# Round robot vacuum cleaner

**Who and why**
- For homes with hard floors and short carpet, often with pets. Owners want dust, crumbs and hair kept down between proper cleanings.
- A low-priced product: cost matters in every choice.

**Volume and maker**
- 50,000 a year.
- A household appliance firm with its own assembly lines. Its suppliers cover sheet metal, plastics, castings, machining, rubber, electronics, springs, wirework and packaging.

**Size and power**
- Body at most 370 mm across, soft parts not counted; height at most 95 mm.
- At most 2.6 kg.
- 14.4 V, rated 27 W, two hours on a charge.

**Cleaning and driving**
- At least 0.25 m/s on short carpet, with 0.15 kg of dirt aboard.
- Room for at least 0.4 litre of dirt.
- Crosses door strips 4 mm high.
- Sweeps the foot of a wall when the body passes 10 mm from it.

**Behaviour**
- Notices furniture ahead at a push of 5 N.
- Stops before a stair edge when driving forward, and when picked up.
- Starts from a button on top or from a phone.

**Owner's care**
- Dirt is emptied without turning the machine over.
- Hair is cleared from the floor pick-up without tools.
- The battery can be changed with a screwdriver.

**Safety**
- IEC 60335-2-2. No finger may reach the fan while the dirt container is out.

**Existing charging dock**
- 24 V, 0.6 A, with an infrared beacon.
- It needs two flat contacts on the underside, each 19 mm wide and 15 mm long over all. Their centres are 78 mm apart and 109.5 mm ahead of the body's centre; their faces are 10 mm above the floor.

---

Sizes are in mm. The nose points to -y, and z is height above the floor.

## What the floor asks

1. **Drive force.** I take 2.3 kg plus 0.15 kg of dirt, so 24 N. If short carpet drags at 15 % of the weight, that is 3.6 N. Reaching 0.28 m/s in 0.5 s adds 2.45 × 0.56 = 1.4 N. The two wheels must push 5 N.
2. **Door strip.** A 68 tyre on a 4 mm strip has a lever of √(34² - 30²) = 16. With 11.4 N on each wheel it needs 0.18 N m for a moment.
3. **Energy.** Four lithium cells give 14.4 V. At 2.6 Ah they hold 37 Wh, so two hours allow a mean draw of 18.7 W.

## Keeping the nose down without a tail wheel

4. **Three supports.** Two drive wheels stand near the middle and a caster at the nose. A second caster at the tail could take load off a drive wheel on a strip. Without it, weight must stay ahead of the axle. I estimate the centre of mass 6.8 ahead, or 5 with a full bin, and 44 high. It rocks back above 9.81 × 5 / 44 = 1.1 m/s². The controller's ramp asks for 0.56, which is safe on a hard floor. If all 3.6 N of carpet drag acted at the tyres, it would move their support 3.6 × 34 / 24 = 5 forward and use up the margin, of which the ramp takes 44 × 0.56 / 9.81 = 2.5 as well, so starts on carpet must be tested. If the tyres bear more than half that drag, weight must be moved forward before release. If the nose does lift, a smooth dome moulded under the tail, 5.5 above the floor, serves as a skid. Without it the floor plate's edge would drag, and the caster would rise 8 instead of 5. With the caster on a 4 mm strip the skid sinks 4.1 and still clears the floor; its height must be tried on strips and carpet.
5. **Bin between the wheels, lifted out under a lid.** A drawer at the tail would put 0.15 kg some 106 behind the axle: 16 kg mm, against the 2.3 × 6.8 = 15.6 that holds the nose down. The roller goes ahead of the bin, the battery under its stepped rear, and the fan behind.

## Drive wheels that drop into hollows

6. **Swing arms.** Each wheel's gear case is also its arm, pivoted 44.5 ahead of the axle. It falls 26°, or 20 at the axle. A spring gives about 6 N at ride height, less than the wheel's load, so the arm rests on its upper stop. When the robot is lifted, the dropped motor presses a microswitch.
7. **Three gear stages.** 46/11 × 47/12 × 46/12 = 62.8. Two stages would need a wheel of about 95 teeth; at module 0.7 that is 66 across, and its case would touch the floor. The motor gives 0.0025 × 62.8 × 0.75 = 0.118 N m at 78 rpm, which is 0.28 m/s. At the rated 0.115 N m, both tyres push 6.8 N for the 5 needed. The 1 A driver limit allows about 0.38 N m for strips.
8. **Bearings.** The steel axle runs in two sintered bushes, 9.6 between middles. The tyre's middle overhangs the inner one by 8.4, so 11.4 N on the wheel puts 21 N on that bush: 0.9 MPa.

## Getting dirt off the floor and out of corners

9. **Roller.** Three rubber blades and three bristle rows slide into an extruded core. Gears of 42/12 and 28/15 give 6.5:1, 1,270 rpm and 0.044 N m. A carpet drag of 1.5 N at the bristle tips would take 0.030.
10. **An idler in the roller drive.** Without it the motor could sit at most 12.9 + 16.2 = 29 from the roller's axis. The chamber's outside radius of 23 and the motor's of 13.9 need 37.
11. **Side brushes.** Each sweeps a radius of 77 about x ±99.5, so it reaches 11.5 past the body's side. Two 5:1 stages give 140 rpm and 0.022 N m. Three tufts dragging 0.05 N each need 0.012.
12. **Fan.** A 50 impeller sits directly on a 15,000 rpm motor. Its rim runs at 39 m/s, which suggests a pressure near 0.9 kPa. The motor is rated 0.005 N m; the airflow that this buys must be measured. Air passes roller, flap, bin, foam, pleated filter and fan, and leaves by eight slots in the tail. Rubber grommets carry the fan.

## Feeling furniture and seeing stairs

13. **One floating bumper ring.** A half bumper would have joints at the widest place, where the robot rubs along furniture. The ring slides 3 back and swings 0.5° about a post at the tail. Two springs and two switches face outward at 45°. A front hit trips both, a side hit one.
14. **Sensors.** Three look down at the floor, the front one 40 ahead of the trailing caster's contact; a fourth watches the caster turn. Stopping from 0.28 m/s in that distance takes 1 m/s², plus an allowance for reaction time. The normal ramp would need 70, so at an edge the controller brakes at 1.5 m/s²: that takes 26 and leaves 14, or 0.05 s, to react. No sensor sees a stair in reverse, and the robot could fall on someone. The controller therefore lets it back up only over floor it has just crossed, or 0.3 m out of the dock. Its tail then stands at most 0.63 m from the dock, which the manual keeps at least 1 m from stairs; this must be tried at a stair edge. Five more look forward through a dark window, and two receivers find the dock.

## Making 50,000 a year

- **Housings:** moulded ABS, but nylon for the gear cases of roller and side brushes; 3 thick in chassis and top shell, mostly 2 elsewhere, with 0.5 to 1° of draft on most standing walls. One floor rib still bridges the tail skid's hollow with a gap of up to 1 under it, which the mould cannot form; the rib must be run down to the hollow's floor before the mould is cut. The bin is clear polycarbonate, so its filling shows.
- **Gears:** moulded in acetal and nylon, most of them cored to an even web. Motor pinions are hobbed brass, since as little as 1.3 of metal lies between bore and tooth root and they are pressed on.
- **Small moving parts:** impeller in glass-filled nylon, brush hubs in polypropylene, caster fork in acetal with a nylon roller.
- **Soft pieces:** tyres and blades are moulded TPE; the scraper is extruded.
- **Metal pieces:** wheel axles and caster stem are cold-headed; charging contacts are stamped brass, nickel plated; springs are coiled and guard wires bent from stainless wire.
- **Foams, film and sensor panes:** die-cut.
- **Bought:** motors, battery, switches, bushes, ball bearing, pins, screws, filter, bristles and loudspeaker.

## Leads and plugs

The main board lies over the nose with keyed sockets. Leads run round the roller housing and outside the bin bay, with a slack bow at each arm. The obstacle sensors have a nine-pole plug, because an eight-pole one would fit the wheels' sockets and meet motor voltage. The dock contacts have a three-pole plug of 2.5 pitch, its middle pole empty, which no other socket takes; a two-pole one of 2 pitch would fit the side brushes' and loudspeaker's sockets, where its 24 V could do damage. A rocker switch cuts every drive.

## Order of assembly

1. Build wheel modules, side gearboxes, roller drive, fan, bin and top as units. Back each motor shaft's tail while its pinion is pressed on.
2. Into the chassis: contacts, caster, bumper with springs and switches, floor sensors.
3. From above: side gearboxes, roller drive, wheel modules, fan, main board, bin.
4. Plug in the top shell's leads while it is held above, then close it with six screws from below.
5. From below: battery and hatch, roller, guard, side brushes, label.

For service, the bin lifts out, the roller's guard unlatches by hand and two screws free the battery hatch.

## Check against the brief

- **Size:** met; 330 across, at most 82.8 high over the button with its play.
- **Mass:** 2.3 kg by estimate; to be weighed.
- **14.4 V:** met; four cells of 3.6 V in series.
- **27 W and two hours:** 27 W to be tested; two hours missed at that load. The motors' ratings add up to 29 W, so the controller caps the whole draw at 27 W. At a steady 27 W the pack lasts 1.4 hours. The controller slows fan and roller to hold the mean at 18.7 W, which leaves the pack no reserve; the run time and how well they still clean must be tested. Two hours at 27 W would take 54 Wh, so cells of 3.75 Ah and a larger bay. The buyer must say whether the slowed run will do, and hasn't yet.
- **Speed with 0.15 kg:** 0.28 m/s by calculation; carpet drag, and whether the nose stays down there, to be tested.
- **Dirt room:** met; about 152 × 56 × 52 = 0.44 litre ahead of the filter, of which the inlet flap sweeps 0.01.
- **Door strip:** the lowest rigid parts, the guard wires, clear 4.5. With both wheels at its edge the support lies 16 ahead of the axle and the weight only 5 to 6.8, so the nose can lift until the tail slides on its skid, which then carries about 2 N. The climb also needs a grip of 0.53; to be tested, and if the tyres slip they need a softer TPE.
- **Wall:** 11.5 with straight bristles; to be tested, since they trail as they drag and the margin is 1.5. Should they fall short, the tufts must be longer.
- **Touch at 5 N:** about 4 N from ahead by estimate; to be tested all round.
- **Stairs and lifting:** sensors are fitted; to be tested.
- **Button and phone:** button and radio are fitted; the phone link is to be tested.
- **Emptying, hair, battery:** met; the bin lifts out upward, two hand latches free the guard and roller, and two cross-head screws the hatch. Taking off a side brush needs one screw.
- **IEC 60335-2-2:** to be tested. The widest opening to the fan is 6.5, too narrow for the 12 mm test finger, and the fan's mouth lies 18 behind the bars: out of reach by size.
- **Dock:** contact sizes and places met, with 13.2 of the 15 flat between the bends; docking to be tested.
- **Volume:** the processes suit 50,000 a year.
- **Cost:** not costed; parts and tools must be priced before release.

These weak spots stay open. The greased wheel cases have only a lapped joint against dust; a run in dust must show whether it needs a seal. A dropping wheel can push a side-brush tuft aside. Some like plugs can still be swapped: the loudspeaker's fits the side brushes' sockets, where motor voltage would burn it out, and three sets fit each other's: the two wheels', the two side brushes', which would then sweep outward, and those of floor sensors and start button. These sockets must get different pole counts or keys.

The power limits, the braking at an edge and the rule for backing up belong in the controller's program, and must be there before the first sale.

design.py (build123d, millimetres) builds the pieces and their assembly, and ends with product, the parts list, where each made piece names the folder of its shop programs. Its other words: bodies: what moves as one, the first standing still; joins: how the copies of a body hold; joints: a tree, each at 0 in the pose drawn; stops: copies that meet at the end of a range; couples: gears, screws, belts and cables; followers: pushed along until they touch; rolls: how it runs on the floor; springs: their two ends; cables: drawn only; order: each copy with the way it comes from, and how far; show: about six seconds of the product at work; along: threaded on before the wire is fixed; limbs: a latch, tab or flap that bends as part of its piece; yearly: how many are made in a year; spec: the ratings, loads, sizes and flows of such a product; drives: what moves each axis; tools: tool points with their payload. Part 1 of 4:

FILE: design.py
"""Round robot vacuum cleaner, 14.4 V, 27 W. The nose points to -y, so +x is its left side."""

import functools
import math

from build123d import *


# ---- general
SIDES = (1, -1)  # left, right
WALL = 2  # usual moulded wall
PLATE = 3  # wall of chassis and top shell
DRAFT = 0.6
PILOT, CLEAR, BOSS = 2.3, 3.2, 6.4  # for thread-forming screws 2.9
SMALL_PILOT, SMALL_CLEAR, SMALL_BOSS = 1.75, 2.4, 4.6  # for thread-forming screws 2.2
PRESS = 0.02  # interference on pins and shafts; the ridges of knurls and grooved pins stand 0.1 proud and are drawn as this even press
PIN, PIN_PRESS, PIN_RUN = 2, 2 - PRESS, 2.15  # ISO 2338 pin and its holes
LEAD_IN = 0.4


def polar(radius, angle, about=(0, 0)):
    return about[0] + radius * math.cos(math.radians(angle)), about[1] + radius * math.sin(math.radians(angle))


def on_rim(radius, bearing):
    """A point at a bearing from the nose, positive toward +x."""
    return polar(radius, bearing - 90)


def heading(a, b):
    return math.degrees(math.atan2(b[1] - a[1], b[0] - a[0]))


def both_sides(*points):
    return [(side * x, y) for x, y in points for side in SIDES]


def centres(pinion, wheel):
    return pinion[1] * (pinion[0] + wheel[0]) / 2


# ---- underside
BODY_R = 165
FLOOR_Z, NOSE_RISE, RAMP_Y = 10, 1.5, (-35, -66)  # the floor plate rises toward the nose
FLAT_R, CHAMFER_R, CHAMFER_Z, CHASSIS_R, LIP_Z = 131, 146, 15, 150, 19.8
DEEP_SCREWS, DEEP_D, DEEP_TOP = both_sides((60.5, -124), (110, 58), (60.5, 132)), 7, 68
LIP_NOTCHES, LIP_NOTCH_Z = [(30, 35.5), (87, 93), (127.5, 133.5)], 18  # bearings on each side
MOP_SOCKET = (94.5, 105.5, 51, 63.5)
LABEL, LABEL_T = (-38, 38, -1, 37), 0.1
HATCH, HATCH_T, HATCH_EAR_D = (-41.5, 93, 45, 86), 1.8, 11
HATCH_SCREWS = [(-12, 89.5), (64, 89.5)]
HATCH_SINK, HATCH_CUP = 2.4, 9.4  # the screw heads lie flush
HATCH_TABS = (-5, 57)
BAY, BAY_ROOF = (-41.4, 92.9, 46, 85), 32.5  # takes a sleeved pack of 18650 cells, two by two
PACK, PACK_Z, PACK_PAD = (133, 37, 18.8), FLOOR_Z + HATCH_T, 3
PACK_PLUG, PACK_PLUG_AT = (25, 10, 7.5), (-63, 77)
PAD_AT, PAD, PAD_T, PAD_BEND, PAD_FOLD = (39, -109.5), (19, 15), 0.3, 0.6, 1.6
PAD_FRAME, PAD_Z = (26, 21), FLOOR_Z + PAD_T  # the pad lies flush in a raised frame
RIB_TOP = 16.8
FLOOR_RIBS = [(-82, 82, 122, 122), (-101, 101, 103, 103), (-128, -43, 70, 70), (95, 128, 70, 70), *[(x, x, 88, 141) for x in (-28, 28)], (-78, -78, 66, 122), (78, 78, 88, 122),
              (-100, 100, 20, 20), (-62, 62, -83, -83), *[(x, x, -88, -70) for x in (-12, 12)]]
CLIFF_BEARING, CLIFF = 63, (20, 7)
CLIFFS = [(141.5, 0), (148.5, CLIFF_BEARING), (148.5, -CLIFF_BEARING)]
CLIFF_Z, COLLAR_Z = 15.8, 24
SKID_AT, SKID_Z, SKID_BALL = (0, 110), 5.5, 16  # a dome under the tail: its place, height above the floor and radius

# ---- bumper
RING_Z, RING_HOLE_R, BUMP = 20, 148.6, 3  # BUMP: its travel
RING_LIFT = 0.7  # room over the ring under the five feet of the top shell's skirt, which stand by its screws; elsewhere there is 1 more, for warp
BAND_Z, BAND_TOP, BAND_T = RING_Z + WALL, 73, 3
RIM_SCREWS = [on_rim(160.5, side * bearing) for bearing in (16, 44, 81, 108, 135, 162) for side in SIDES]
RIM_SINK = 0.9
WINDOW_BEARING, WINDOW_Z = 66, 58
WINDOW_LAP, WINDOW_RIBS = (3, 163.5), (6, 22, 47, 65)  # height and radius of the lap; bearings of the ribs behind the window
GUIDE_AT, GUIDE_D, YAW = (0, 142), 8, 0.5  # the bumper slides on this post at its tail, which takes knocks from behind, and swings so many degrees about it to each side
BUMP_SWITCH_AT, BUMP_ANGLE = (44, -128), 45  # a switch, a spring and a stop look outward at this bearing on each side
BUMP_GAP, BUMP_STOP_X = 0.55, (-11, -8.4)  # from here on measured from the switch, along the rim and inward
BUMP_SPRING_X, BUMP_SPRING_Y, BUMP_SPRING_D, BUMP_SPRING_WIRE = -19, (0, 14), 5, 0.45
RING_MID = RING_Z + WALL / 2

# ---- top
TOP_Z, BRIM_Z, BRIM_R, BRIM_SHIFT = 82, BAND_TOP + 1, 163, 1.5
SKIRT_R, SKIRT_Z = (151.5, 153.9), BAND_Z + RING_LIFT
SKIRT_RELIEFS = [(-20, 20), (69, 101), (-101, -69)]  # bearings
SKIRT_GAPS, SKIRT_GAP_Z = [(100, 128), (136, 174)], 60  # bearings on each side; they lighten the tail and let the exhaust out
LID_AT, LID_R, LID_TONGUE, LID_OPEN = (0, 18), 100, 30, 100
LID_LIP, FINGER_DISH, FINGER_Z = (12, 130), (-15, 15, 124.5, 148), 68.5  # half width and end of the lip; the dish under it
LID_T, LID_ROOT, LID_TAIL = 2.5, (3.7, 20), 12  # thickness; thickness and length of its root behind the hinge; its tail ahead of it
HINGE, HINGE_R = (-88, 77.8), 2.8
DECK_Z = TOP_Z - LID_T - 0.3
MAGNET_AT, MAGNET_Z, MAGNET = (0, 110), 78, (6, 2)
BUTTON_AT, BUTTON_D, BUTTON_TRAVEL, BUTTON_PLAY = (0, -120), 18, 0.25, 0.4
ROCKER_AT, ROCKER_Z, ROCKER_CUT = (0, -48), 75.3, (13.5, 8.5)
SPEAKER_AT, SPEAKER_D, SPEAKER_Z = (-82, -82), 28, 78
EYES, EYE_R, EYE_Z = (0, 36, -36, 59, -59), 149, 66  # obstacle sensors
DOCK_EYES = (9, -9)
DOCK_EYE_H, DOCK_EYE_SPACER = 7, 7  # each receiver stands on a spacer, which lifts its lens over the lap of the bumper's window
TOP_RIBS = [(12, 102, 75), (26, 105, 75), (122, 104, 72), (138, 108, 72), (166, 112, 72)]  # bearing, inner end, lower edge

# ---- boards
BOARD_T, SENSOR_BOARD = 1.6, (24, 8.6, 1)
SENSOR_X, HOOD_FLANGE, HOOD_CELL, PANE_T = 6.5, 1.2, (0.7, 9, 2.6), 1  # emitter and receiver lie SENSOR_X to each side, each in its own cell
CLIFF_SLIT, EYE_SLIT, EYE_HOOD_L = (3.6, 5.8), (5, 8.2), 8.4  # the cliff beams cross from 16 to 56 away, the obstacle beams only beyond the bumper's window
BOARD_Z = 52
BOARD = [(-32, -135), (32, -135), (55, -113), (55, -93.5), (30, -93.5), (30, -56), (-55, -56), (-55, -113)]
BOARD_POSTS = {"well": both_sides((14, -128)), "floor": both_sides((51, -97.5)), "arch": [(-50, -61), (25, -61)]}
BUTTON_BOARD, BUTTON_BOARD_Z, BUTTON_SCREW_X, BUTTON_PLUG = (42, 22), 69, 17, (-8, 6)
TACT = (6, 3.5, 5)  # tactile switch: width, case height, height over all

# ---- gears: teeth, module, profile shift
PRESSURE_ANGLE, BACKLASH = 20, 0.16  # backlash of a pair, in modules
MOTOR_PINION, PINION_W = (11, 0.5, 0.3), 4.5
WHEEL_1, PINION_2, WHEEL_2, PINION_3, WHEEL_3 = (46, 0.5, -0.3), (12, 0.6, 0.3), (47, 0.6, -0.3), (12, 0.7, 0.3), (46, 0.7, -0.3)
SIDE_WHEEL = (55, 0.5, -0.3)
ROLLER_PINION, ROLLER_WHEEL, ROLLER_SMALL, IDLER, ROLLER_GEAR = (12, 0.6, 0.3), (42, 0.6, -0.3), (15, 0.6, 0.1), (36, 0.6, -0.1), (28, 0.6, 0.1)

# ---- motors: can diameter and length, shaft diameter and length, boss diameter and height, screw pitch and thread
WHEEL_MOTOR = (24.4, 30.8, 2, 7, 6.2, 1.5, 17, 2.5)  # size 370
SIDE_MOTOR = (24.4, 18.2, 2, 6.5, 6.2, 1.2, 17, 2)  # size 320
ROLLER_MOTOR = (27.7, 37.8, 2.3, 12, 10, 2, 16, 2.5)  # size 385
FAN_MOTOR = (24.4, 18, 2, 10, 6.2, 1.5, 17, 2)  # brushless 2418
SWITCH, SWITCH_HOLES, SWITCH_HINGE, SWITCH_LEVER, SWITCH_LIFT, SWITCH_FREE = (12.8, 6.5, 5.8), 6.5, (-5.4, 5.3), 10.8, 12.5, 7.8  # microswitch 13 x 6
SWITCH_PRESS = 1.7
PINION_BORES = WHEEL_MOTOR[2], 2.36  # reamed, the second 0.02 under 3/32 inch; the motor shafts are knurled

# ---- wheel module; points are (y, z)
TYRE_D, TYRE_X, TREAD, TREAD_BLOCKS, RIM_D = 68, (105, 122), 1.5, 26, 61
AXLE = (3.5, TYRE_D / 2)
PIVOT, PIVOT_D, DROP = (-41, 27), 4, 26  # DROP: degrees that the arm falls when the robot is lifted
MOTOR_AT, SLEEVE_R, SLEEVE_X = (-42, 58), 14.1, 100
ARM_X, ARM_SEAM, ARM_ROOM, ARM_R = (122.8, 137), 129.5, (124.4, 134.8), 19.3
GEAR_X, GEAR_W, GEAR_L = 124.7, 4.5, 9.8
GEAR_PIN_X = (120, 136)
LOBE_D, LOBE_SEAT = 7, 133.5
LOBES = [polar(21, angle, AXLE) for angle in (70, -50, -135)] + [(-45, 39)]
HOOK, SPRING_X, SPRING_POST, SPRING_D, SPRING_WIRE = (-42, 75.8), 130, (48, 65), 6, 0.7
HOOK_PIN_D, SPRING_NECK = 3, (4.3, 7)  # the spring's eyes, 4.6 inside, go round this pin and this neck
HOOK_CHEEKS = SPRING_X - SPRING_D / 2 - 0.4, SPRING_X + SPRING_D / 2 + 0.4
WELL, WELL_TYRE = (103, 138, -35.5, 24.5), (103, 125, -35.5, 43.5)
SEAT_Z, ROOF_Z = 22.5, LOBES[0][1] + LOBE_D / 2
HOUSING_FEET, HOUSING_STUD = [(96.5, 5), (96.5, 37), (136, 30.5)], (96, PIVOT[0])
PIVOT_X = (100.5, 140.5)
AXLE_X, AXLE_D, AXLE_STUB, AXLE_HEX, AXLE_COLLAR = (109, 118, 126.7, 129.2, 135), 4.96, 3.96, 4.2, 7
BUSH_X = 119.4
WHEEL_SCREW_X, AXLE_THREAD = 107.5, (2.5, 5.5, 7)  # under the head; thread, its depth, depth drilled
GEAR_1_AT = polar(centres(MOTOR_PINION, WHEEL_1), -40, MOTOR_AT)
_span, _near, _far = math.dist(GEAR_1_AT, AXLE), centres(PINION_2, WHEEL_2), centres(PINION_3, WHEEL_3)
GEAR_2_AT = polar(_near, heading(GEAR_1_AT, AXLE) - math.degrees(math.acos((_span**2 + _near**2 - _far**2) / (2 * _span * _near))), GEAR_1_AT)
MOTOR_TURN = heading(MOTOR_AT, GEAR_1_AT) + 90
MOTOR_DROPPED = polar(math.dist(PIVOT, MOTOR_AT), heading(PIVOT, MOTOR_AT) - DROP, PIVOT)
LIFT_SWITCH_AT = (93, MOTOR_DROPPED[0] + WHEEL_MOTOR[0] / 2 - SWITCH_PRESS + SWITCH_FREE)
LIFT_SWITCH_Z = MOTOR_DROPPED[1]

# ---- roller; points are (y, z)
ROLLER_AT, ROLLER_R, CORE_D, CORE_HEX, CORE_X, ROWS, ROW_LEAN = (-47, 19), 18.9, 20, 8, (-71, 71), 3, 5
BRISTLE_R = 20.3  # the bristles bend 1.3 on the floor, the blades skim it
SLOT_R, SLOT_HEAD, SLOT_NECK = (6.6, 8.6), 3.6, 1.9
FLANGE_D, FLANGE_T, PEG = 26, 1.8, 7
PEG_X, PEG_PLAY = (76.5, 78.7), 0.3  # the peg tapers from the first to the second, so that the roller tilts out of its socket
DRIVE_BEARING = (12, 18, 4)  # 6701-2RS
CHAMBER_R, CHAMBER_X = 21, (-79, 76.5)
GUARD, GUARD_CORNER, GUARD_LOW, GUARD_TOP = (-89, 89, -68, -7), 6, 6, 14.4
MOUTH = (-79, 79, -63.8, -26.4)
SCRAPER_TIP, SCRAPER_GROOVE, SKID_Y = (-30.6, 1.5), (-25.2, -23.6, 10.3), -22.1
WIRE_X, WIRE_Y, WIRE_D, WIRE_BEND, WIRE_LEG = 29, (-66.3, -27.5), 1.2, 1.4, 11
LATCH_X, LATCH_Z, TONGUE_X = (40.5, 59), 12.55, 50
LATCH_ARM, LATCH_STOP = (1.8, 3.9), 1.5  # thickness and height of the spring arm; travel of its tip
CAP_X, CAP_W = (-83, -74), 12
ROLLER_EARS, EAR_R = [(-55, -75), (25, -75), *both_sides((93, -21))], 3.6
IDLER_AT = polar(centres(IDLER, ROLLER_GEAR), 130, ROLLER_AT)
COMPOUND_AT = polar(centres(ROLLER_SMALL, IDLER), 135, IDLER_AT)
ROLLER_MOTOR_AT = polar(centres(ROLLER_PINION, ROLLER_WHEEL), 125, COMPOUND_AT)
ROLLER_MOTOR_TURN = heading(COMPOUND_AT, ROLLER_MOTOR_AT) + 90
DRIVE_X = (CHAMBER_X[1], 78.5, 87, 88.7)  # gear case: back, floor, rim, cover
DRIVE_PIN_X, DRIVE_PIN_BOSS = (75.2, 89.2), (4.4, 74)  # diameter and end of the bosses behind the gear pins
DRIVE_GEAR_X, ROLLER_GEAR_W = DRIVE_X[1] + 0.3, 4
ROLLER_COLLAR = (5.6, DRIVE_X[2] - DRIVE_GEAR_X - 0.3)  # diameter and end of the roller gear's cored collar, by which the cover keeps gear and bearing in their seat
DRIVE_LUGS, DRIVE_LOBES = [(-43.5, 45), (-29.5, 38)], [(-40, 32), polar(14.5, 100, ROLLER_MOTOR_AT)]

# ---- side brushes; gearbox points lie along the line from brush to motor
BRUSH_AT, BRUSH_R, BRUSH_TURN = (99.5, -92), 77, (79, 156)
DISH_R, DISH_Z, BULGE_R, HUB_R, ARM_REACH = (19.5, 27.5), 15.5, 21.5, 12, 26
HUB_Z, HUB_SEAT, HUB_PEG_Z, SQUARE = (7, 16.4), 9.5, 11.4, 5.5
TUFT, TUFT_R, TUFT_Z, TUFT_SLOPE = (4.4, 2.2, 8), 20, 10, 14
SIDE_LINE, SIDE_STEP = 203, centres(MOTOR_PINION, SIDE_WHEEL)
SIDE_Z = (18, 19.5, 27.7, 29.5)  # case: underside, floor, rim, lid
SIDE_GEAR_Z = SIDE_Z[1] + 0.3
SIDE_EARS = [(-19.3, 0), (31, 17), (31, -17)]

# ---- caster
CASTER_AT, CASTER_WELL_D, CASTER_ROOF, CASTER_SOCKET = (0, -110.5), 47, 34, 43
CASTER_D, CASTER_W, CASTER_TRAIL, CASTER_TURN = 24, 20, 9, -6
CASTER_THROAT = 2.9  # between the solid lips that keep the roller's axle of 3
FORK_R, FORK_Z, STEM_D, STEM_Z = 22, (9.3, 26.8), 3.96, (26, 45.5)
MOTION_AT, MOTION_WINDOW = (4, CASTER_AT[1] + 12), (-9.5, 9.5, 8, 17.5)  # the sensor over the trailing roller, and its window in the fork
STEM_GROOVE = (CASTER_SOCKET + 0.2, 0.65)  # height and width, for DIN 6799 3.2

# ---- bin, filters and fan
BIN, BIN_Z, BIN_STEP, BIN_DRAFT, BIN_WALL = (-79, 79, -18, 64), (17.5, 72), (42.5, 37), 2, 1.8
PORT, INLET_Z, OUTLET_Z, GASKET_T, GASKET_GAP = (70, 13), 32.5, 61.5, 3, 2.1
BIN_BAY, BIN_BAY_Z = (-80.2, 80.2, -24.5, 68), 45
BAY_WALL, BAY_WALL_Z = (-80, 80, -17.6, 65.2), BIN_BAY_Z - 0.4  # the chassis carries the bay's wall down to its floor
BIN_CLIP_X, HANDLE_AT, HANDLE_X, HANDLE_L = 62, (22, 76.5), (36, 41), 30
BIN_RIBS, BIN_RIB_Z = (54.5, 59.5), 78.6  # they stiffen the cover over the filter
BIN_LATCH, BIN_BARB = (20, 23, 1.5, 3.4), (8, 13, 0.75)  # width, length, thickness, flare; width, drop below the rim, catch
FILTER, FILTER_Y, GRID_PITCH = (95.6, 29.2, 14.5), 43.5, (7.6, 8.6)
SEAL, SEAL_GAP = (5, 3), 1.9  # foam tape round the filter
FILTER_KEY = 1.5  # ears at the clean end of the frame, which bar it from going in back to front
GRILLE = (9, 7, 1.5, 5)  # bars in the fan's mouth: number, pitch, thickness, length
FAN_AT, IMPELLER_R, VANES = (0, 104), 25, 9
FAN_Z = (38, 40, 53, 55)  # case: underside, floor, rim, cover
FAN_OUTLET = (16, 37)  # the two sides of its throat, from the fan's axis
EXHAUST, EXHAUST_RAMP = (52, 148, 29), (127, 143)  # outer side, end and floor of the diffuser; where its floor falls
FAN_LUGS = [polar(35, 180, FAN_AT), polar(41, 0, FAN_AT), polar(32, 85, FAN_AT)]
FAN_MOUNTS = [(43, 82), (-42, 93), (-18, 141)]
GROMMET_HOLE = 6  # hole in the panel
GROMMET_T = 1.5  # panel thickness
GROMMET_BORE = 4  # bore, for the spacer
GROMMET_OD = 9  # flange diameter
GROMMET_F = 1.5  # flange thickness, each side
GROMMET_H = 4.5  # height over all
GROMMET_SKIN = 0  # skin that closes the bore at the outer face, 0 if open
SPACER_L = 4  # it squeezes each lip by a sixth
MOUNT_WASHER = (9, 3.2, 0.8)  # ISO 7093 M3; the spacer has a flange of the same size
FAN_POST_Z = FAN_Z[2] + (GROMMET_T - SPACER_L) / 2 - MOUNT_WASHER[2]


# ======== sketches and features

def rect(x0, x1, y0, y1, r=0, grow=0):
    with BuildSketch() as sketch:
        with Locations(((x0 + x1) / 2, (y0 + y1) / 2)):
            size = abs(x1 - x0) + 2 * grow, abs(y1 - y0) + 2 * grow
            RectangleRounded(*size, r) if r else Rectangle(*size)
    return sketch.face()


def centred(at, width, height, r=0):
    return rect(at[0] - width / 2, at[0] + width / 2, at[1] - height / 2, at[1] + height / 2, r)


def disc(at, d):
    with BuildSketch() as sketch:
        with Locations(tuple(at)):
            Circle(d / 2)
    return sketch.face()


def hexagon(across_flats):
    return outline(*[polar(across_flats / math.sqrt(3), 60 * k) for k in range(6)])


def outline(*points):
    """A face through the points; a point given as [x, y] lies on an arc between its neighbours."""
    with BuildSketch() as sketch:
        with BuildLine():
            for k, point in enumerate(points):
                before, after = points[k - 1], points[(k + 1) % len(points)]
                if isinstance(point, list):
                    ThreePointArc(before, tuple(point), after)
                elif not isinstance(after, list):
                    Line(point, after)
        make_face()
    return sketch.face()


def hull(*circles, grow=0):
    """A band drawn taut round circles (centre, radius), which are listed anticlockwise."""
    circles = [(at, r + grow) for at, r in circles]
    normals = [heading(a, b) - math.degrees(math.acos((ra - rb) / math.dist(a, b))) for (a, ra), (b, rb) in zip(circles, circles[1:] + circles[:1])]
    points = []
    for k, (at, r) in enumerate(circles):
        sweep = (normals[k] - normals[k - 1]) % 360
        points += [polar(r, normals[k - 1], at), list(polar(r, normals[k - 1] + sweep / 2, at)), polar(r, normals[k], at)]
    return outline(*points)


def sector(r0, r1, start, end):
    middle = (start + end) / 2
    return outline(on_rim(r1, start), list(on_rim(r1, middle)), on_rim(r1, end), on_rim(r0, end), list(on_rim(r0, middle)), on_rim(r0, start))


def facing(radius, bearing):
    """A frame on the rim: x along it, -y outward."""
    return Location((*on_rim(radius, bearing), 0), (0, 0, bearing))


def drafted(sketch, z0, z1, draft=DRAFT):
    """The sketch, lying at z0, drawn to z1; it narrows on the way."""
    solid = extrude(sketch, abs(z1 - z0), dir=(0, 0, 1), clean=False, mode=Mode.PRIVATE).solid()
    if draft:
        solid = solid.draft([face for face in solid.faces() if abs(face.normal_at().Z) < 0.5], Plane.XY, draft)
    return Pos(0, 0, z0) * (solid if z1 > z0 else solid.mirror(Plane.XY))


def cone(at, d, z0, z1, draft=DRAFT):
    way = Plane((*at, z0), x_dir=(1, 0, 0), z_dir=(0, 0, z1 - z0))
    if not draft:
        return Solid.make_cylinder(d / 2, abs(z1 - z0), way)
    return Solid.make_cone(d / 2, d / 2 - abs(z1 - z0) * math.tan(math.radians(draft)), abs(z1 - z0), way)


def turned(*profile, at=(0, 0)):
    """An outline of (radius, z), revolved about an upright axis."""
    return Pos(*at, 0) * revolve(Plane.XZ * outline(*profile), Axis.Z, mode=Mode.PRIVATE).solid()


def along_x(sketch, x0, x1):
    """A sketch of (y, z), drawn from x0 to x1."""
    return extrude(Plane.YZ.offset(min(x0, x1)) * sketch, abs(x1 - x0), dir=(1, 0, 0), mode=Mode.PRIVATE).solid()


def along_y(sketch, y0, y1, draft=0):
    """A sketch of (x, z), drawn from y0 to y1."""
    return Plane.XZ * drafted(sketch, -y0, -y1, draft)


def cut(*solids):
    add(list(solids), mode=Mode.SUBTRACT)


def pad(sketch, z0, z1, draft=DRAFT):
    add(drafted(sketch, z0, z1, draft))


def pocket(sketch, z0, z1, draft=DRAFT):
    cut(drafted(sketch, z0, z1, draft))


def bosses(points, d, z0, z1, draft=DRAFT):
    add([cone(at, d, z0, z1, draft) for at in points])


def holes(points, d, z0, z1, draft=DRAFT):
    cut(*[cone(at, d, z0, z1, draft) for at in points])


def lead_in(at, d, z, toward):
    """The chamfer at the mouth z of a hole that runs toward another z."""
    return cone(at, d + 2 * LEAD_IN, z, z + math.copysign(LEAD_IN, toward - z), 45)


def pilots(points, d, z0, z1):
    """Cored holes for thread-forming screws, with a lead-in."""
    holes(points, d, z0, z1)
    holes(points, d + 0.6, z0, z0 + math.copysign(0.4, z1 - z0), 45)


def pin_holes(points, d, z0, z1):
    holes(points, d, z0, z1, 0)
    cut(*[lead_in(at, d, z0, z1) for at in points])


def paired(*solids):
    return [*solids, *[solid.mirror(Plane.YZ) for solid in solids]]


def tip_radius(gear):
    teeth, module, shift = gear
    return module * (teeth / 2 + shift + (1 if teeth > 16 else 0.9))


def root_radius(gear):
    teeth, module, shift = gear
    return module * (teeth / 2 + shift - 1.25)


def gear_outline(gear):
    """Involute spur teeth, the first one on +x."""
    teeth, module, shift = gear
    angle, tip, root = math.radians(PRESSURE_ANGLE), tip_radius(gear), root_radius(gear)
    base = module * teeth / 2 * math.cos(angle)
    thick = math.pi / 2 + 2 * shift * math.tan(angle) - BACKLASH / 2

    def half(r):
        roll = math.acos(min(base / r, 1))
        return math.degrees(thick / teeth + math.tan(angle) - angle - math.tan(roll) + roll)

    foot = base if base > root + 0.1 else root
    points = []
    for k in range(teeth):
        for way in (-1, 1):
            at = lambda r: polar(r, 360 * k / teeth + way * half(r))
            flank = [at(root)] * (foot > root) + [at(foot), list(at((foot + tip) / 2)), at(tip)]
            points += flank[::-way]
    edges = [Edge.make_three_point_arc(points[k - 1], tuple(p), points[k + 1]) if isinstance(p, list) else Edge.make_line(p, points[(k + 1) % len(points)])
             for k, p in enumerate(points) if isinstance(p, list) or not isinstance(points[(k + 1) % len(points)], list)]
    return Face(Wire(edges))


def in_mesh(gear, at, turn, mate, mate_at):
    """The angle at which the mate's teeth fall between those of a gear that stands at turn."""
    line = heading(at, mate_at)
    return line + 180 + 180 / mate[0] - (turn - line) * gear[0] / mate[0]


def motor_holes(motor, at, turn, z0, z1):
    """The seat for a motor's boss and the holes for its two face screws."""
    holes([at], motor[4] + 0.1, z0, z1, 0)
    holes(motor_screws(motor, at, turn), motor[7] + 0.3, z0, z1, 0)


def motor_screws(motor, at, turn):
    return [polar(way * motor[6] / 2, turn, at) for way in SIDES]


def switch_holes(at, turn=0):
    """The inboard and the outboard hole of a microswitch."""
    side = math.copysign(1, at[0])
    return [polar(-way * side * SWITCH_HOLES / 2, side * turn, at) for way in SIDES]


def switch_mount(at, z, turn=0):
    """A screw holds the microswitch that lies at height z, and a stud keeps it from turning."""
    screwed, located = switch_holes(at, turn)
    bosses([located], 2, z, z + 2.9)
    pilots([screwed], 1.6, z, z - 5)


BUMP_FRAME = Location((*BUMP_SWITCH_AT, 0), (0, 0, BUMP_ANGLE))
BUMP_FACE = -SWITCH_FREE - BUMP_GAP
BUMP_STOP = BUMP_FACE + BUMP * math.cos(math.radians(BUMP_ANGLE))


def bump_point(side, x, y):
    at = (BUMP_FRAME * Pos(x, y, 0)).position
    return Vector(side * at.X, at.Y, RING_MID)


def bin_wall(z):
    """How far the bin's wall at height z stands inside its rim."""
    return (BIN_Z[1] - z) * math.tan(math.radians(BIN_DRAFT))


def side_frame(side):
    """Origin on a side brush's axis, x toward its motor."""
    return Location((side * BRUSH_AT[0], BRUSH_AT[1], 0), (0, 0, side_line(side)))


def side_line(side):
    return SIDE_LINE if side > 0 else 180 - SIDE_LINE


def side_point(side, point):
    return tuple((side_frame(side) * Pos(*point, 0)).position)[:2]


# ======== chassis and underside

def nose_ramp(lift):
    z = FLOOR_Z + lift
    return along_x(outline((RAMP_Y[0], z), (RAMP_Y[1], z + NOSE_RISE), (-170, z + NOSE_RISE), (-170, z - 5), (RAMP_Y[0], z - 5)), -170, 170)


def guard_outline(grow=0, rear=GUARD[3]):
    x, front, corner = GUARD[1] + grow, GUARD[2] - grow, GUARD_CORNER + 0.6 * grow
    return outline((-x, rear + grow), (-x, front + corner), (corner - x, front), (x - corner, front), (x, front + corner), (x, rear + grow))


def hatch_outline(grow=0):
    with BuildSketch() as sketch:
        add(rect(*HATCH, 3 + grow, grow))
        for x, y in HATCH_SCREWS:
            add(hull(((x, y), HATCH_EAR_D / 2), ((x, y - 10), HATCH_EAR_D / 2), grow=grow))
    return sketch.face()


def well_outline(grow=0):
    x0, x1, y0, y1 = WELL
    y0 += 0.5 if grow else 0  # the walls leave the front open for the arm
    return outline((x0 - grow, y0), (x1 + grow, y0), (x1 + grow, y1 + grow), (WELL_TYRE[1] + grow, y1 + grow), (WELL_TYRE[1] + grow, WELL_TYRE[3] + grow), (x0 - grow, WELL_TYRE[3] + grow))


def cliff_slot(grow=0):
    return rect(-CLIFF[0] / 2, CLIFF[0] / 2, -CLIFF[1] / 2, CLIFF[1] / 2, 2.5 + grow, grow)


DOWNWARD = [*[facing(*cliff) for cliff in CLIFFS], Pos(*MOTION_AT, CASTER_ROOF - CLIFF_Z)]


def tail_skid(inset=0):
    """The dome on which the tail slides when the nose lifts, or the room in it."""
    ball, middle, top = SKID_BALL - inset, SKID_Z + SKID_BALL, FLOOR_Z + inset + 0.5
    edge = -math.degrees(math.asin((middle - top) / ball))
    return turned((0, middle - ball), list(polar(ball, (edge - 90) / 2, (0, middle))), polar(ball, edge, (0, middle)), (0, top), at=SKID_AT)


@functools.cache
def chassis_skin():
    with BuildPart() as skin:
        add(turned((0, FLOOR_Z), (FLAT_R, FLOOR_Z), (CHAMFER_R, CHAMFER_Z), [CHASSIS_R - 1.2, CHAMFER_Z + 1.9], (CHASSIS_R, LIP_Z), (0, LIP_Z)))
        cut(nose_ramp(0))
        add(tail_skid())
        bosses(both_sides(BRUSH_AT), 2 * BULGE_R, LIP_Z, DISH_Z, 3)
        add([facing(*cliff) * drafted(rect(-12.5, 12.5, -7.5, 5, 1.5), LIP_Z, DISH_Z, 3) for cliff in CLIFFS[1:]])
        x, y = PAD_AT
        plinth = drafted(outline((x - 13.5, y + 10.5), (x - 15, y - 23), [x, y - 19.5], (x + 13, y - 13), (x + 13, y + 10.5)), FLOOR_Z + 3, PAD_Z, 10)
        ramp = outline((y - 10.5, PAD_Z), (y - 10.6, PAD_Z + 0.3), (y - 25, FLOOR_Z + 1.4), (y - 25, FLOOR_Z - 1), (y - 10.5, FLOOR_Z - 1))
        add(paired(plinth - along_x(ramp, 0, 70)))  # with a ramp for the dock
        frame = drafted(centred((x - 0.3, y), *PAD_FRAME, 1.5), PAD_Z + 0.5, FLOOR_Z, 10) - drafted(centred(PAD_AT, PAD[0] + 1, PAD[1] + 1.4), PAD_Z, FLOOR_Z - 1, 0)
        add(paired(frame))
    return skin.part


@functools.cache
def chassis_room():
    low = FLOOR_Z + PLATE
    with BuildPart() as room:
        add(turned((0, low), (FLAT_R - 0.4, low), (CHAMFER_R - 1, CHAMFER_Z + 2.3), (CHASSIS_R - PLATE, LIP_Z - 0.8), (CHASSIS_R - PLATE + 0.1, LIP_Z + 1), (0, LIP_Z + 1)))
        cut(nose_ramp(PLATE))
        add(tail_skid(PLATE))
        cut(*[turned((0, 5), (DISH_R[1] + 2, 5), (DISH_R[1] + 2, low + 1), (BULGE_R + 1, SIDE_Z[0]), (0, SIDE_Z[0]), at=at) for at in both_sides(BRUSH_AT)])
        bosses(both_sides(BRUSH_AT), 2 * (BULGE_R - WALL), LIP_Z + 1, SIDE_Z[0], 3)
        add([side_frame(side) * drafted(side_outline(0.3), LIP_Z + 1, SIDE_Z[0], 3) for side in SIDES])
        add([drafted(centred(at, PAD[0] + 3, PAD[1] + 3, 1), low + 2, PAD_Z + PLATE, 5) for at in both_sides(PAD_AT)])
    return room.part


@functools.cache
def chassis_pockets():
    """All that is sunk into the chassis from below."""
    z = FLOOR_Z - 1
    x0, x1, y0, y1 = MOP_SOCKET
    middle = (y0 + y1) / 2
    rib = along_x(outline((middle - 2, FLOOR_Z + 3), [middle, FLOOR_Z + 1], (middle + 2, FLOOR_Z + 3), (middle + 2.2, FLOOR_Z + 7), (middle - 2.2, FLOOR_Z + 7)), x0 - 1, x1 + 1)
    nose = FLOOR_Z + NOSE_RISE
    return [
        drafted(rect(*BAY, 2), z, BAY_ROOF), drafted(hatch_outline(0.25), z, FLOOR_Z + HATCH_T, 0),
        *[drafted(rect(x - 5.6, x + 5.6, HATCH[2] - 0.25, BAY[2] + 1), z, FLOOR_Z + HATCH_T + 1.8, 0) for x in HATCH_TABS],
        drafted(guard_outline(0.4), z, GUARD_TOP + 0.1), drafted(guard_outline(0.3, ROLLER_AT[0] + CHAMBER_R - 0.3), GUARD_TOP, ROLLER_AT[1] + 0.5),
        turned((0, z), (CASTER_WELL_D / 2 + 1, z), (CASTER_WELL_D / 2 + 1, nose), (CASTER_WELL_D / 2, nose + 1), (CASTER_WELL_D / 2 - 0.3, CASTER_ROOF), (0, CASTER_ROOF), at=CASTER_AT),
        cone(CASTER_AT, STEM_D + 0.34, CASTER_ROOF - 1, CASTER_SOCKET + 0.5, 0.55),
        facing(*CLIFFS[0]) * drafted(rect(-11.5, 11.5, -4.7, 4.9, 2.5), z, CLIFF_Z, 3),
        *[cone(at, DEEP_D, z, DEEP_TOP - WALL, 0.55) for at in DEEP_SCREWS], *[cone(at, CLEAR, DEEP_TOP - 3, DEEP_TOP + 0.5, 0) for at in DEEP_SCREWS],
        *[cone(at, HATCH_CUP + 0.8, z, FLOOR_Z + HATCH_SINK + HATCH_T) for at in HATCH_SCREWS],
        *paired(*[drafted(sector(CHAMFER_R + 0.1, CHASSIS_R + 2, *notch), CHAMFER_Z - 1, LIP_NOTCH_Z, 3) for notch in LIP_NOTCHES]),
        *paired(drafted(well_outline(), z, SEAT_Z + 0.5), drafted(rect(x0, x1, y0, y1, 1), z, FLOOR_Z + 6, 1) - rib,
                turned((0, z), (DISH_R[1], z), (DISH_R[1], nose - 0.3), [DISH_R[1] - 3.4, DISH_Z - 1.2], (DISH_R[0], DISH_Z), (HUB_R + 1.3, DISH_Z), (HUB_R + 1.3, SIDE_Z[0] + 0.4), (0, SIDE_Z[0] + 0.4), at=BRUSH_AT),
                *[drafted(centred((PAD_AT[0], PAD_AT[1] + way * (PAD[1] / 2 - 0.1)), PAD[0] + 0.4, 1.2), z, PAD_Z + PLATE + 0.4, 0) for way in SIDES])]


def cliff_seats():
    """For the three cliff sensors, and for the motion sensor over the caster."""
    return [place * drafted(cliff_slot(0.15), COLLAR_Z, CLIFF_Z - 1) for place in DOWNWARD]


def chassis_windows():
    """Cores from above, which form ledges for the hatch's tabs and for the guard, room for the roller's gear case, and the notch through which the battery's plug is drawn out."""
    return [*[drafted(rect(x - 5.6, x + 5.6, BAY[2] - 5, HATCH[2] + 0.1), BAY_ROOF + PLATE + 0.5, FLOOR_Z + HATCH_T) for x in HATCH_TABS],
            *paired(drafted(rect(TONGUE_X - 5.5, TONGUE_X + 5.5, GUARD[2] - 3.6, GUARD[2] + 1), ROLLER_AT[1] + 1, GUARD_TOP - 1.6),
                    drafted(rect(LATCH_X[0] + 0.5, LATCH_X[0] + 7.5, GUARD[3] - 2, GUARD[3] + 4), GUARD_TOP + 3, LATCH_Z - 0.05)),
            drafted(rect(CHAMBER_X[1], GUARD[1] + 3.5, GUARD[2] - 3.5, GUARD[2] + 12), ROLLER_AT[1] + 1, GUARD_TOP + 2),
            drafted(centred((BAY[0] - 1, PACK_PLUG_AT[1]), 7, PACK_PLUG[1] + 3), BAY_ROOF + PLATE + 0.5, FLOOR_Z + PLATE)]


def make_chassis():
    z = FLOOR_Z + 1
    side_posts = [side_point(side, ear) for side in SIDES for ear in SIDE_EARS]
    feet = both_sides(*HOUSING_FEET)
    fan_z, hatch_z = FAN_POST_Z, FLOOR_Z + HATCH_SINK + HATCH_T
    spring_x, spring_y = BUMP_SPRING_X, BUMP_SPRING_Y[1]
    bay = rect(*BAY_WALL[:2], BAY_WALL[2] - 10, BAY_WALL[3], 5), rect(*BAY_WALL[:2], BAY_WALL[2] - 10, BAY_WALL[3], 5 + WALL, WALL)
    with BuildPart() as fittings:  # all that stands on the floor plate
        pad(bay[1], z + 1, OUTLET_Z - PORT[1] / 2 - 4, 0.55)  # the wall of the bin's bay; the leads run outside it
        pocket(bay[0], z + 1, BIN_Z[1], -0.55)
        pocket(rect(-90, 90, BAY_WALL[2] - 20, BAY_WALL[2]), z, BIN_Z[1], -DRAFT)
        cut(*paired(drafted(rect(PORT[0] / 2 + 4, 90, -40, 80), BIN_Z[1], BAY_WALL_Z)))
        pad(rect(*BAY, 4, PLATE), z, BAY_ROOF + PLATE)
        bosses(HATCH_SCREWS, HATCH_EAR_D + 4, z, hatch_z + WALL)
        bosses(HATCH_SCREWS, BOSS, z, hatch_z + 10)
        pad(guard_outline(0.4 + WALL), z, GUARD_TOP + 0.1 + WALL)
        pad(guard_outline(0.3 + WALL, ROLLER_AT[0] + CHAMBER_R - 0.3), z, ROLLER_AT[1])
        bosses(ROLLER_EARS, BOSS, z, ROLLER_AT[1])
        bosses([CASTER_AT], CASTER_WELL_D + 2 * WALL, z, CASTER_ROOF + PLATE)
        bosses([CASTER_AT], 8.5, CASTER_ROOF, CASTER_SOCKET)
        bosses(DEEP_SCREWS, DEEP_D + 3.4, z, DEEP_TOP + 2.5, 0.55)
        holes(DEEP_SCREWS, BOSS + 0.8, DEEP_TOP + 2.5, DEEP_TOP, 7)  # sockets, which locate the bosses of the top shell
        add(paired(drafted(well_outline(WALL + 0.3), z, SEAT_Z), drafted(rect(*MOP_SOCKET, 2, 1.8), z, FLOOR_Z + 8)))
        bosses(feet + both_sides(HOUSING_STUD), BOSS, z, SEAT_Z)
        add(paired(drafted(centred((HOUSING_FEET[2][0], WELL[3] + 3), 4, 3), z, SEAT_Z)))
        bosses(both_sides(HOUSING_STUD), CLEAR - 0.1, SEAT_Z, SEAT_Z + WALL)
        bosses(side_posts, SMALL_BOSS + 0.2, z, SIDE_Z[2] - WALL)
        add([facing(*cliff) * drafted(cliff_slot(1.6), z, COLLAR_Z) for cliff in CLIFFS])
        add(DOWNWARD[3] * drafted(cliff_slot(1.6), CLIFF_Z + 1, COLLAR_Z))
        bosses(BOARD_POSTS["well"], SMALL_BOSS + 0.3, CASTER_ROOF + 1, BOARD_Z)
        bosses(BOARD_POSTS["floor"], SMALL_BOSS + 0.6, z, BOARD_Z, 0.55)
        add([drafted(centred((x, y + 4), 1.9, 8), z, BOARD_Z - 12, 0.55) for x, y in BOARD_POSTS["floor"]])
        add([cone(at, BOSS - 0.4, BAY_ROOF + 1 if at[1] < BAY[3] else z, fan_z, 0.55) for at in FAN_MOUNTS])
        add(paired(*[drafted(rect(x - 0.8, x + 0.8, GUARD[3] + 1, BAY[2] - 1), z, BIN_Z[0]) for x in (22, 66)]))  # the bin stands on these ribs
        add(paired(*[drafted(sector(CHAMFER_R - 1.7, CHASSIS_R - 1.5, start - 0.7, end + 0.7), CHAMFER_Z + 1, LIP_Z, 3) for start, end in LIP_NOTCHES]))
        add([drafted(rect(*rib, grow=0.9), z, RIB_TOP) for rib in FLOOR_RIBS])
        bosses([GUIDE_AT], GUIDE_D + 0.2, z, BAND_Z + 2)
        holes([GUIDE_AT], GUIDE_D - 2 * WALL, BAND_Z + 2, z)
        cheek = BUMP_SPRING_D / 2 + 0.3
        add(paired(*[BUMP_FRAME * solid for solid in (
            drafted(rect(*BUMP_STOP_X, BUMP_STOP - 0.1, 5), z, BAND_Z + 2),  # the bumper's knock ends on this rib
            drafted(rect(spring_x - cheek - 1.6, spring_x + cheek + 1.6, spring_y - 0.1, spring_y + WALL), z, BAND_Z + 2),  # a cradle for its spring
            *[drafted(rect(spring_x + way * cheek, spring_x + way * (cheek + 1.6), spring_y - 4, spring_y + 1), z, BAND_Z + 2) for way in SIDES],
            drafted(rect(spring_x - 0.7, spring_x + 0.7, spring_y - 4, spring_y + 1), z, RING_MID - cheek + 0.2))]))
        pad(centred((0, CASTER_AT[1] - CASTER_WELL_D / 2 - WALL), 12, 2), z, COLLAR_Z - 0.5)
        switch_z = RING_MID - SWITCH[2] / 2
        for x, y in both_sides(BUMP_SWITCH_AT):
            bosses(switch_holes((x, y), BUMP_ANGLE), 4.4, z, switch_z)
        cut(drafted(rect(-170, 170, -170, 170), 0, LIP_Z, 0) - chassis_skin())
    with BuildPart() as chassis:
        add(chassis_skin())
        cut(chassis_room())
        add(fittings.part)
        for sunk in chassis_pockets():
            cut(sunk)
        cut(*cliff_seats())
        pocket(rect(*LABEL, 1.5, 0.5), FLOOR_Z - 1, FLOOR_Z + 2 * LABEL_T, 0)
        cut(*chassis_windows())
        pilots(HATCH_SCREWS, PILOT, hatch_z, hatch_z + 8.4)
        pilots(ROLLER_EARS, PILOT, ROLLER_AT[1], ROLLER_AT[1] - 7)
        pilots(feet, PILOT, SEAT_Z, SEAT_Z - 8.1)
        pilots(side_posts, SMALL_PILOT, SIDE_Z[2] - WALL, SIDE_Z[2] - 9)
        pilots(BOARD_POSTS["well"] + BOARD_POSTS["floor"], SMALL_PILOT, BOARD_Z, BOARD_Z - 12)
        pilots(FAN_MOUNTS[:1], PILOT, fan_z, BAY_ROOF + PLATE)
        pilots(FAN_MOUNTS[1:], PILOT, fan_z, fan_z - 14)
        for at in both_sides(BUMP_SWITCH_AT):
            switch_mount(at, switch_z, BUMP_ANGLE)
    return chassis.part


def hatch_sinks():
    return [cone(at, 6.4, FLOOR_Z, FLOOR_Z + HATCH_SINK) for at in HATCH_SCREWS]


def make_battery_hatch():
    top = FLOOR_Z + HATCH_T
    with BuildPart() as hatch:
        pad(hatch_outline(), FLOOR_Z, top, 0)
        for x in HATCH_TABS:
            add(along_x(outline((HATCH[2], top - 0.5), (HATCH[2] + 1.8, top - 0.5), (HATCH[2] + 1.8, top + 1.4), (HATCH[2] - 1.3, top + 1.4), (HATCH[2] - 2, top + 0.7), (HATCH[2] - 2, top + 0.05), (HATCH[2], top + 0.05)), x - 5, x + 5))
        bosses(HATCH_SCREWS, HATCH_CUP, top, top + HATCH_SINK)
        holes(HATCH_SCREWS, CLEAR, FLOOR_Z, top + HATCH_SINK, 0)
        cut(*hatch_sinks())
    return hatch.part


def make_label():
    with BuildPart() as label:
        pad(rect(*LABEL, 1), 0, LABEL_T, 0)
    return label.part


def make_battery_pad():
    with BuildPart() as foam:
        pad(centred((0, 0), 90, PACK[1] - 4, 3), 0, PACK_PAD, 0)
    return foam.part


def charging_pad(folded):
    """A strip whose two legs pass through the floor plate and are then folded over it."""
    half, rise = PAD[1] / 2 - PAD_T / 2, PLATE + PAD_T
    middle = PAD_BEND + PAD_T / 2
    leg = [(half, rise), (half - middle - PAD_FOLD, rise)] if folded else [(half, rise + PAD_FOLD + middle * (math.pi / 2 - 1))]
    with BuildPart() as contact:
        with BuildSketch(Plane.YZ):
            with BuildLine():
                FilletPolyline(*[(-y, z) for y, z in leg[::-1]], (-half, 0), (half, 0), *leg, radius=middle)
            trace(line_width=PAD_T)
        extrude(amount=PAD[0] / 2, both=True)
    return contact.part


def make_charging_pad():
    return charging_pad(True)


def hood_cells(length):
    x0, x1, half = HOOD_CELL
    return paired(drafted(rect(x0, x1, -half, half, 1.5), 0, length - PANE_T - 1.1))


def sensor_hood(slit, length):
    """It stands on a sensor board at z = 0. A black wall parts emitter and receiver all the way, and a slit aims each."""
    x0, x1, half = HOOD_CELL
    with BuildPart() as hood:
        pad(centred((0, 0), *SENSOR_BOARD[:2], 2), 0, HOOD_FLANGE, 0)
        pad(cliff_slot(0.1), HOOD_FLANGE, length)
        cut(*hood_cells(length))
        cut(*paired(drafted(rect(*slit, 0.8 - half, half - 0.8), length, 0, 0), drafted(rect(x0, x1, -half, half, 1.5), length, length - PANE_T, 0)))
    return hood.part


CLIFF_HOOD_L = COLLAR_Z - CLIFF_Z + HOOD_FLANGE


def make_cliff_hood():
    return sensor_hood(CLIFF_SLIT, CLIFF_HOOD_L)


def make_eye_hood():
    return sensor_hood(EYE_SLIT, EYE_HOOD_L)


def make_cliff_window():
    """One pane for each cell of a hood."""
    x0, x1, half = HOOD_CELL
    with BuildPart() as window:
        pad(centred((0, 0), x1 - x0 - 0.1, 2 * half - 0.1, 1.5), 0, PANE_T, 0)
    return window.part


# ======== bumper

def swept(at, radius):
    """The room that a round part of the chassis needs in the ring, which slides back or swings to either side."""
    (x, y), swing = at, math.radians(YAW)
    dx, dy = swing * (GUIDE_AT[1] - y), swing * x
    return hull(((x - dx, y - dy), radius), ((x, y - BUMP), radius), ((x + dx, y + dy), radius))

def make_rim_ring():
    top = BAND_Z
    (guide_x, guide_y), spring_x, seat = GUIDE_AT, BUMP_SPRING_X, BUMP_SPRING_Y[0]
    tab = GUIDE_D / 2 + 4
    with BuildPart() as ring:
        add(turned((0, RING_Z), (BODY_R - 0.8, RING_Z), (BODY_R, RING_Z + 0.8), (BODY_R, top), (0, top)))
        holes([(0, -BUMP / 2)], 2 * RING_HOLE_R, RING_Z, top, 0)
        tongues = [rect(spring_x - 3, spring_x + 3, -12, seat), rect(spring_x - 1.5, spring_x + 1.5, -12, seat + 3, 0.8),  # seat and spigot for a spring
                   rect(spring_x, -2, -18, BUMP_FACE, 0.5)]  # this face presses the switch and meets the stop
        add(paired(*[BUMP_FRAME * drafted(tongue, RING_Z, top, 0) for tongue in tongues]))
        pad(rect(guide_x - tab, guide_x + tab, guide_y - BUMP - tab - 1, 152, 3), RING_Z, top, 0)
        pocket(hull(((guide_x, guide_y - 0.15), GUIDE_D / 2 + 0.2), ((guide_x, guide_y - 0.5 - BUMP), GUIDE_D / 2 + 0.2)), RING_Z, top, 0)
        notches = [*[swept(side_point(1, (k * SIDE_STEP / 3, 0)), 16.9) for k in range(4)],
                   hull((DEEP_SCREWS[4], DEEP_D / 2 + 2.6), ((DEEP_SCREWS[4][0], DEEP_SCREWS[4][1] - 10), DEEP_D / 2 + 2.6)),
                   facing(*CLIFFS[1]) * rect(-14.8, 14, -7, 5, 2)]
        for notch in notches:
            cut(*paired(drafted(notch, RING_Z, top, 0)))
        holes(RIM_SCREWS, SMALL_CLEAR, RING_Z, top, 0)
        holes(RIM_SCREWS, 4.7, RING_Z, RING_Z + RIM_SINK, 0)
        pocket(centred((0, BODY_R - 1), 3.5, 6), RING_Z, RING_Z + RIM_SINK, 0)  # marks the tail
    return ring.part


def band():
    lean = (BAND_TOP - BAND_Z) * math.tan(math.radians(DRAFT))
    return turned((BODY_R - BAND_T, BAND_Z), (BODY_R, BAND_Z), (BODY_R - lean, BAND_TOP), (BODY_R - BAND_T + lean, BAND_TOP))


def window_notch(grow=0):
    return drafted(sector(BODY_R - 10, BODY_R + 5, -WINDOW_BEARING - grow, WINDOW_BEARING + grow), BAND_TOP + 1, WINDOW_Z, 3)


def window_lap(play=0):
    """The band's inner half rises behind the window's lower edge."""
    height, radius = WINDOW_LAP
    return cone((0, 0), 2 * (radius + play), WINDOW_Z, WINDOW_Z + height + play, 1)


def exhaust_slots():
    return [along_y(centred((FAN_OUTLET[0] + 1.5 + 5 * k, FAN_Z[1] + 2.5), 3.2, 22, 1.5), BODY_R + 30, BODY_R - 16) for k in range(8)]


def make_bumper():
    inner = BODY_R - BAND_T
    with BuildPart() as bumper:
        add(band())
        bosses(RIM_SCREWS, SMALL_BOSS + 0.8, BAND_Z, BAND_Z + 8)
        pilots(RIM_SCREWS, SMALL_PILOT, BAND_Z, BAND_Z + 6.5)
        cut(window_notch() - window_lap())
        rib = drafted(rect(-1.05, 1.05, -inner - 0.7, 4 - inner), BAND_Z, BAND_TOP - 2, 0.52)  # a knock on the window bears on these
        add([Rot(0, 0, side * bearing) * rib for bearing in WINDOW_RIBS for side in SIDES])
        cut(*exhaust_slots())
    return bumper.part


def make_bumper_window():
    with BuildPart() as window:
        add(band())
        add(window_notch(-0.03), mode=Mode.INTERSECT)
        cut(window_lap(0.05))
    return window.part


def coil(outer, wire, length):
    """A plain sleeve: a washer, a spacer, or the room that a coil spring fills."""
    with BuildPart() as spring:
        bosses([(0, 0)], outer, 0, length, 0)
        holes([(0, 0)], outer - 2 * wire, 0, length, 0)
    return spring.part


def make_bumper_spring():
    """The two springs stand at right angles, so they return the bumper and centre it too."""
    return coil(BUMP_SPRING_D, BUMP_SPRING_WIRE, BUMP_SPRING_Y[1] - BUMP_SPRING_Y[0])


# ======== top shell

def lid_outline(grow=0, nose=HINGE[0] - LID_TAIL):
    with BuildSketch() as sketch:
        add(disc(LID_AT, 2 * (LID_R + grow)))
        add(rect(-LID_TONGUE - grow, LID_TONGUE + grow, nose, 0))
        add(rect(-LID_LIP[0], LID_LIP[0], 100, LID_LIP[1], 5 + grow, grow))
    return sketch.face()


TAIL_SWEEP = math.hypot(LID_TAIL, TOP_Z - HINGE[1]) + 0.4


def tail_well(grow=0):
    """The trough under the lid's root, and the well in which its tail swings until it meets the rear wall."""
    y, z = HINGE
    rise = TOP_Z - LID_ROOT[0] - z
    stop_y, stop_z = polar(math.hypot(LID_TAIL, rise), heading((0, 0), (-LID_TAIL, rise)) + LID_OPEN, HINGE)
    floor, half = z - HINGE_R - 0.3, LID_TONGUE + 0.3
    rear = stop_y + (floor - stop_z) * math.tan(math.radians(DRAFT))
    return [drafted(rect(-half, half, y - TAIL_SWEEP, y + LID_ROOT[1] + 0.5, grow=grow), DECK_Z, floor - grow, 0),
            drafted(rect(-half, half, y - TAIL_SWEEP, rear, grow=grow), floor, z - TAIL_SWEEP - grow)]


def dome(inset):
    r, top = BRIM_R - inset, TOP_Z - inset
    return turned((0, BRIM_Z - bool(inset)), (r + 0.02 * bool(inset), BRIM_Z - bool(inset)), (r, BRIM_Z + 1.6), [r - 3 + 0.3 * inset, top - 2 + 0.3 * inset], (BRIM_R - 8, top), (0, top), at=(0, BRIM_SHIFT))


def bin_bay(grow=0):
    return drafted(rect(*BIN_BAY, 9 + grow, grow), DECK_Z, BIN_BAY_Z)


@functools.cache
def top_pockets():
    """All that is sunk into the top shell from above."""
    z = TOP_Z + 0.5
    return [drafted(lid_outline(0.7, HINGE[0] - TAIL_SWEEP), z, DECK_Z, 0), bin_bay(), *tail_well(),
            drafted(rect(*FINGER_DISH, 7), z, FINGER_Z, 3), cone(MAGNET_AT, MAGNET[0] + 5, DECK_Z + 0.1, MAGNET_Z - 0.2, 10), cone(MAGNET_AT, MAGNET[0] + 0.1, MAGNET_Z, MAGNET_Z - MAGNET[1], 0),
            drafted(centred(ROCKER_AT, 22, 17, 2), DECK_Z + 0.1, ROCKER_Z, 5), drafted(centred(ROCKER_AT, *ROCKER_CUT), ROCKER_Z + 0.1, ROCKER_Z - 2, 0),
            cone(BUTTON_AT, BUTTON_D + 0.4, z, TOP_Z - PLATE - 0.1, 0),
            *[cone(polar(r, 360 * k / n, SPEAKER_AT), 2.6, z, TOP_Z - PLATE - 0.1, 0) for r, n in ((0, 1), (4.6, 6), (9.2, 12)) for k in range(n)],
            *paired(along_x(outline((HINGE[0] - 1.15, z), (HINGE[0] - 1.08, HINGE[1]), [HINGE[0], HINGE[1] - 1.08], (HINGE[0] + 1.08, HINGE[1]), (HINGE[0] + 1.15, z)), LID_TONGUE + 3.5, LID_TONGUE + 6.3))]


def hinge_bearings():
    """Slots from below, under whose roofs the hinge pins bear up."""
    return paired(drafted(rect(LID_TONGUE, LID_TONGUE + 3.5, HINGE[0] - 1.1, HINGE[0] + 1.1), HINGE[1] - TAIL_SWEEP - WALL - 0.1, HINGE[1] + 1.08, 0))


def make_top_shell():
    under = TOP_Z - PLATE
    deck_under = DECK_Z - PLATE
    lean = (under - SKIRT_Z) * math.tan(math.radians(0.55))
    button_posts = both_sides((BUTTON_SCREW_X, BUTTON_AT[1]))
    width, height, thick = SENSOR_BOARD
    with BuildPart() as shell:
        add(dome(0))
        cut(dome(PLATE))
        add(turned((SKIRT_R[0], under + 0.3), (SKIRT_R[0] + lean, SKIRT_Z), (SKIRT_R[1] - lean, SKIRT_Z), (SKIRT_R[1], under + 0.3)))
        posts = paired(drafted(rect(width / 2 - 2, width / 2 + 1.8, -4.2, 2), under + 0.3, EYE_Z - height / 2))  # a sensor board and its hood slide up between each pair
        add([facing(EYE_R, bearing) * post for bearing in EYES for post in posts])
        cut(*[facing(EYE_R, bearing) * drafted(rect(-width / 2 + 1.2, width / 2 - 1.2, -9, 4), SKIRT_Z - 1, EYE_Z + height / 2) for bearing in EYES])
        cut(*[facing(EYE_R, bearing) * drafted(rect(-width / 2 - 0.15, width / 2 + 0.15, -thick - HOOD_FLANGE - 0.15, 0.15), EYE_Z - height / 2 - 0.1, EYE_Z + height / 2) for bearing in EYES])
        cut(*[facing(EYE_R, bearing) * drafted(rect(-4, 4, -9, 0), SKIRT_Z - 1, EYE_Z + 3) for bearing in DOCK_EYES])
        cut(*paired(drafted(sector(EYE_R - 3, SKIRT_R[1] + 3, 39, 70), SKIRT_Z - 1, 38, 3)))  # clears side gearbox and cliff sensor
        cut(*paired(*[drafted(sector(SKIRT_R[0] - 3, SKIRT_R[1] + 3, *gap), SKIRT_Z - 1, SKIRT_GAP_Z, 1) for gap in SKIRT_GAPS]))
        cut(*[drafted(sector(SKIRT_R[0] - 3, SKIRT_R[1] + 3, *relief), SKIRT_Z - 1, SKIRT_Z + 1, 1) for relief in SKIRT_RELIEFS])
        pad(lid_outline(0.7 + PLATE, HINGE[0] - TAIL_SWEEP - PLATE), under + 0.3, deck_under, 0)
        add([bin_bay(WALL), *tail_well(WALL)])
        add(paired(Pos(BIN_BAY[1] - 9, BIN_BAY[2] + 9, 0) * drafted(sector(8.75, 10.55, 41, 73), BIN_BAY_Z + 0.1, ROLLER_AT[1] + 3.5)))  # closes the bay's front corners
        add(paired(drafted(rect(PIVOT_X[1] - 0.3, 147, PIVOT[0] - 1.5, PIVOT[0] + 1.5), under + 0.3, SEAT_Z + 0.5)))  # keeps the pivot pin in and backs its outer ear
        add(paired(*[Rot(0, 0, bearing) * drafted(rect(-0.9, 0.9, -SKIRT_R[0] - 1, -start), under + 0.3, foot) for bearing, start, foot in TOP_RIBS]))
        pad(rect(*FINGER_DISH, 7 + 1.8, 1.8), under + 0.3, FINGER_Z - WALL, 3)
        bosses([MAGNET_AT], MAGNET[0] + 8, MAGNET_Z - 1, MAGNET_Z - MAGNET[1] - 1.5, 30)
        pad(centred(ROCKER_AT, 26, 21, 4), deck_under + 0.1, ROCKER_Z - 1.8, 5)
        bosses([SPEAKER_AT], SPEAKER_D + 3, under + 0.1, SPEAKER_Z - 1.5)
        holes([SPEAKER_AT], SPEAKER_D + 0.3, SPEAKER_Z - 1.5, SPEAKER_Z, 0)
        holes([SPEAKER_AT], SPEAKER_D - 4, SPEAKER_Z, under, 0)
        cut(*hinge_bearings())
        add(paired(drafted(rect(LID_TONGUE + 3.5, LID_TONGUE + 6.3, HINGE[0] - 2.6, HINGE[0] + 2.6), under + 0.1, HINGE[1] - 2.6, 0)))  # stirrups, on which the hinge pins bear down
        bosses(DEEP_SCREWS, BOSS + 0.2, under + 0.1, DEEP_TOP)
        pilots(DEEP_SCREWS, PILOT, DEEP_TOP, under - 0.5)
        bosses(button_posts, SMALL_BOSS + 0.2, under + 0.1, BUTTON_BOARD_Z + BOARD_T)
        pilots(button_posts, SMALL_PILOT, BUTTON_BOARD_Z + BOARD_T, under - 0.5)
        for sunk in top_pockets():
            cut(sunk)
        cut(duct_notch())
    return shell.part


def duct_notch():
    return drafted(rect(-PORT[0] / 2 - 5.5, PORT[0] / 2 + 5.5, BIN_BAY[3] - 1.5, BIN_BAY[3] + 5), BIN_BAY_Z - 1, BIN_Z[1])


def hinge_bores():
    return paired(along_x(disc(HINGE, PIN_PRESS), LID_TONGUE - 8, LID_TONGUE + 1) + Plane.YZ * lead_in(HINGE, PIN_PRESS, LID_TONGUE, 0))
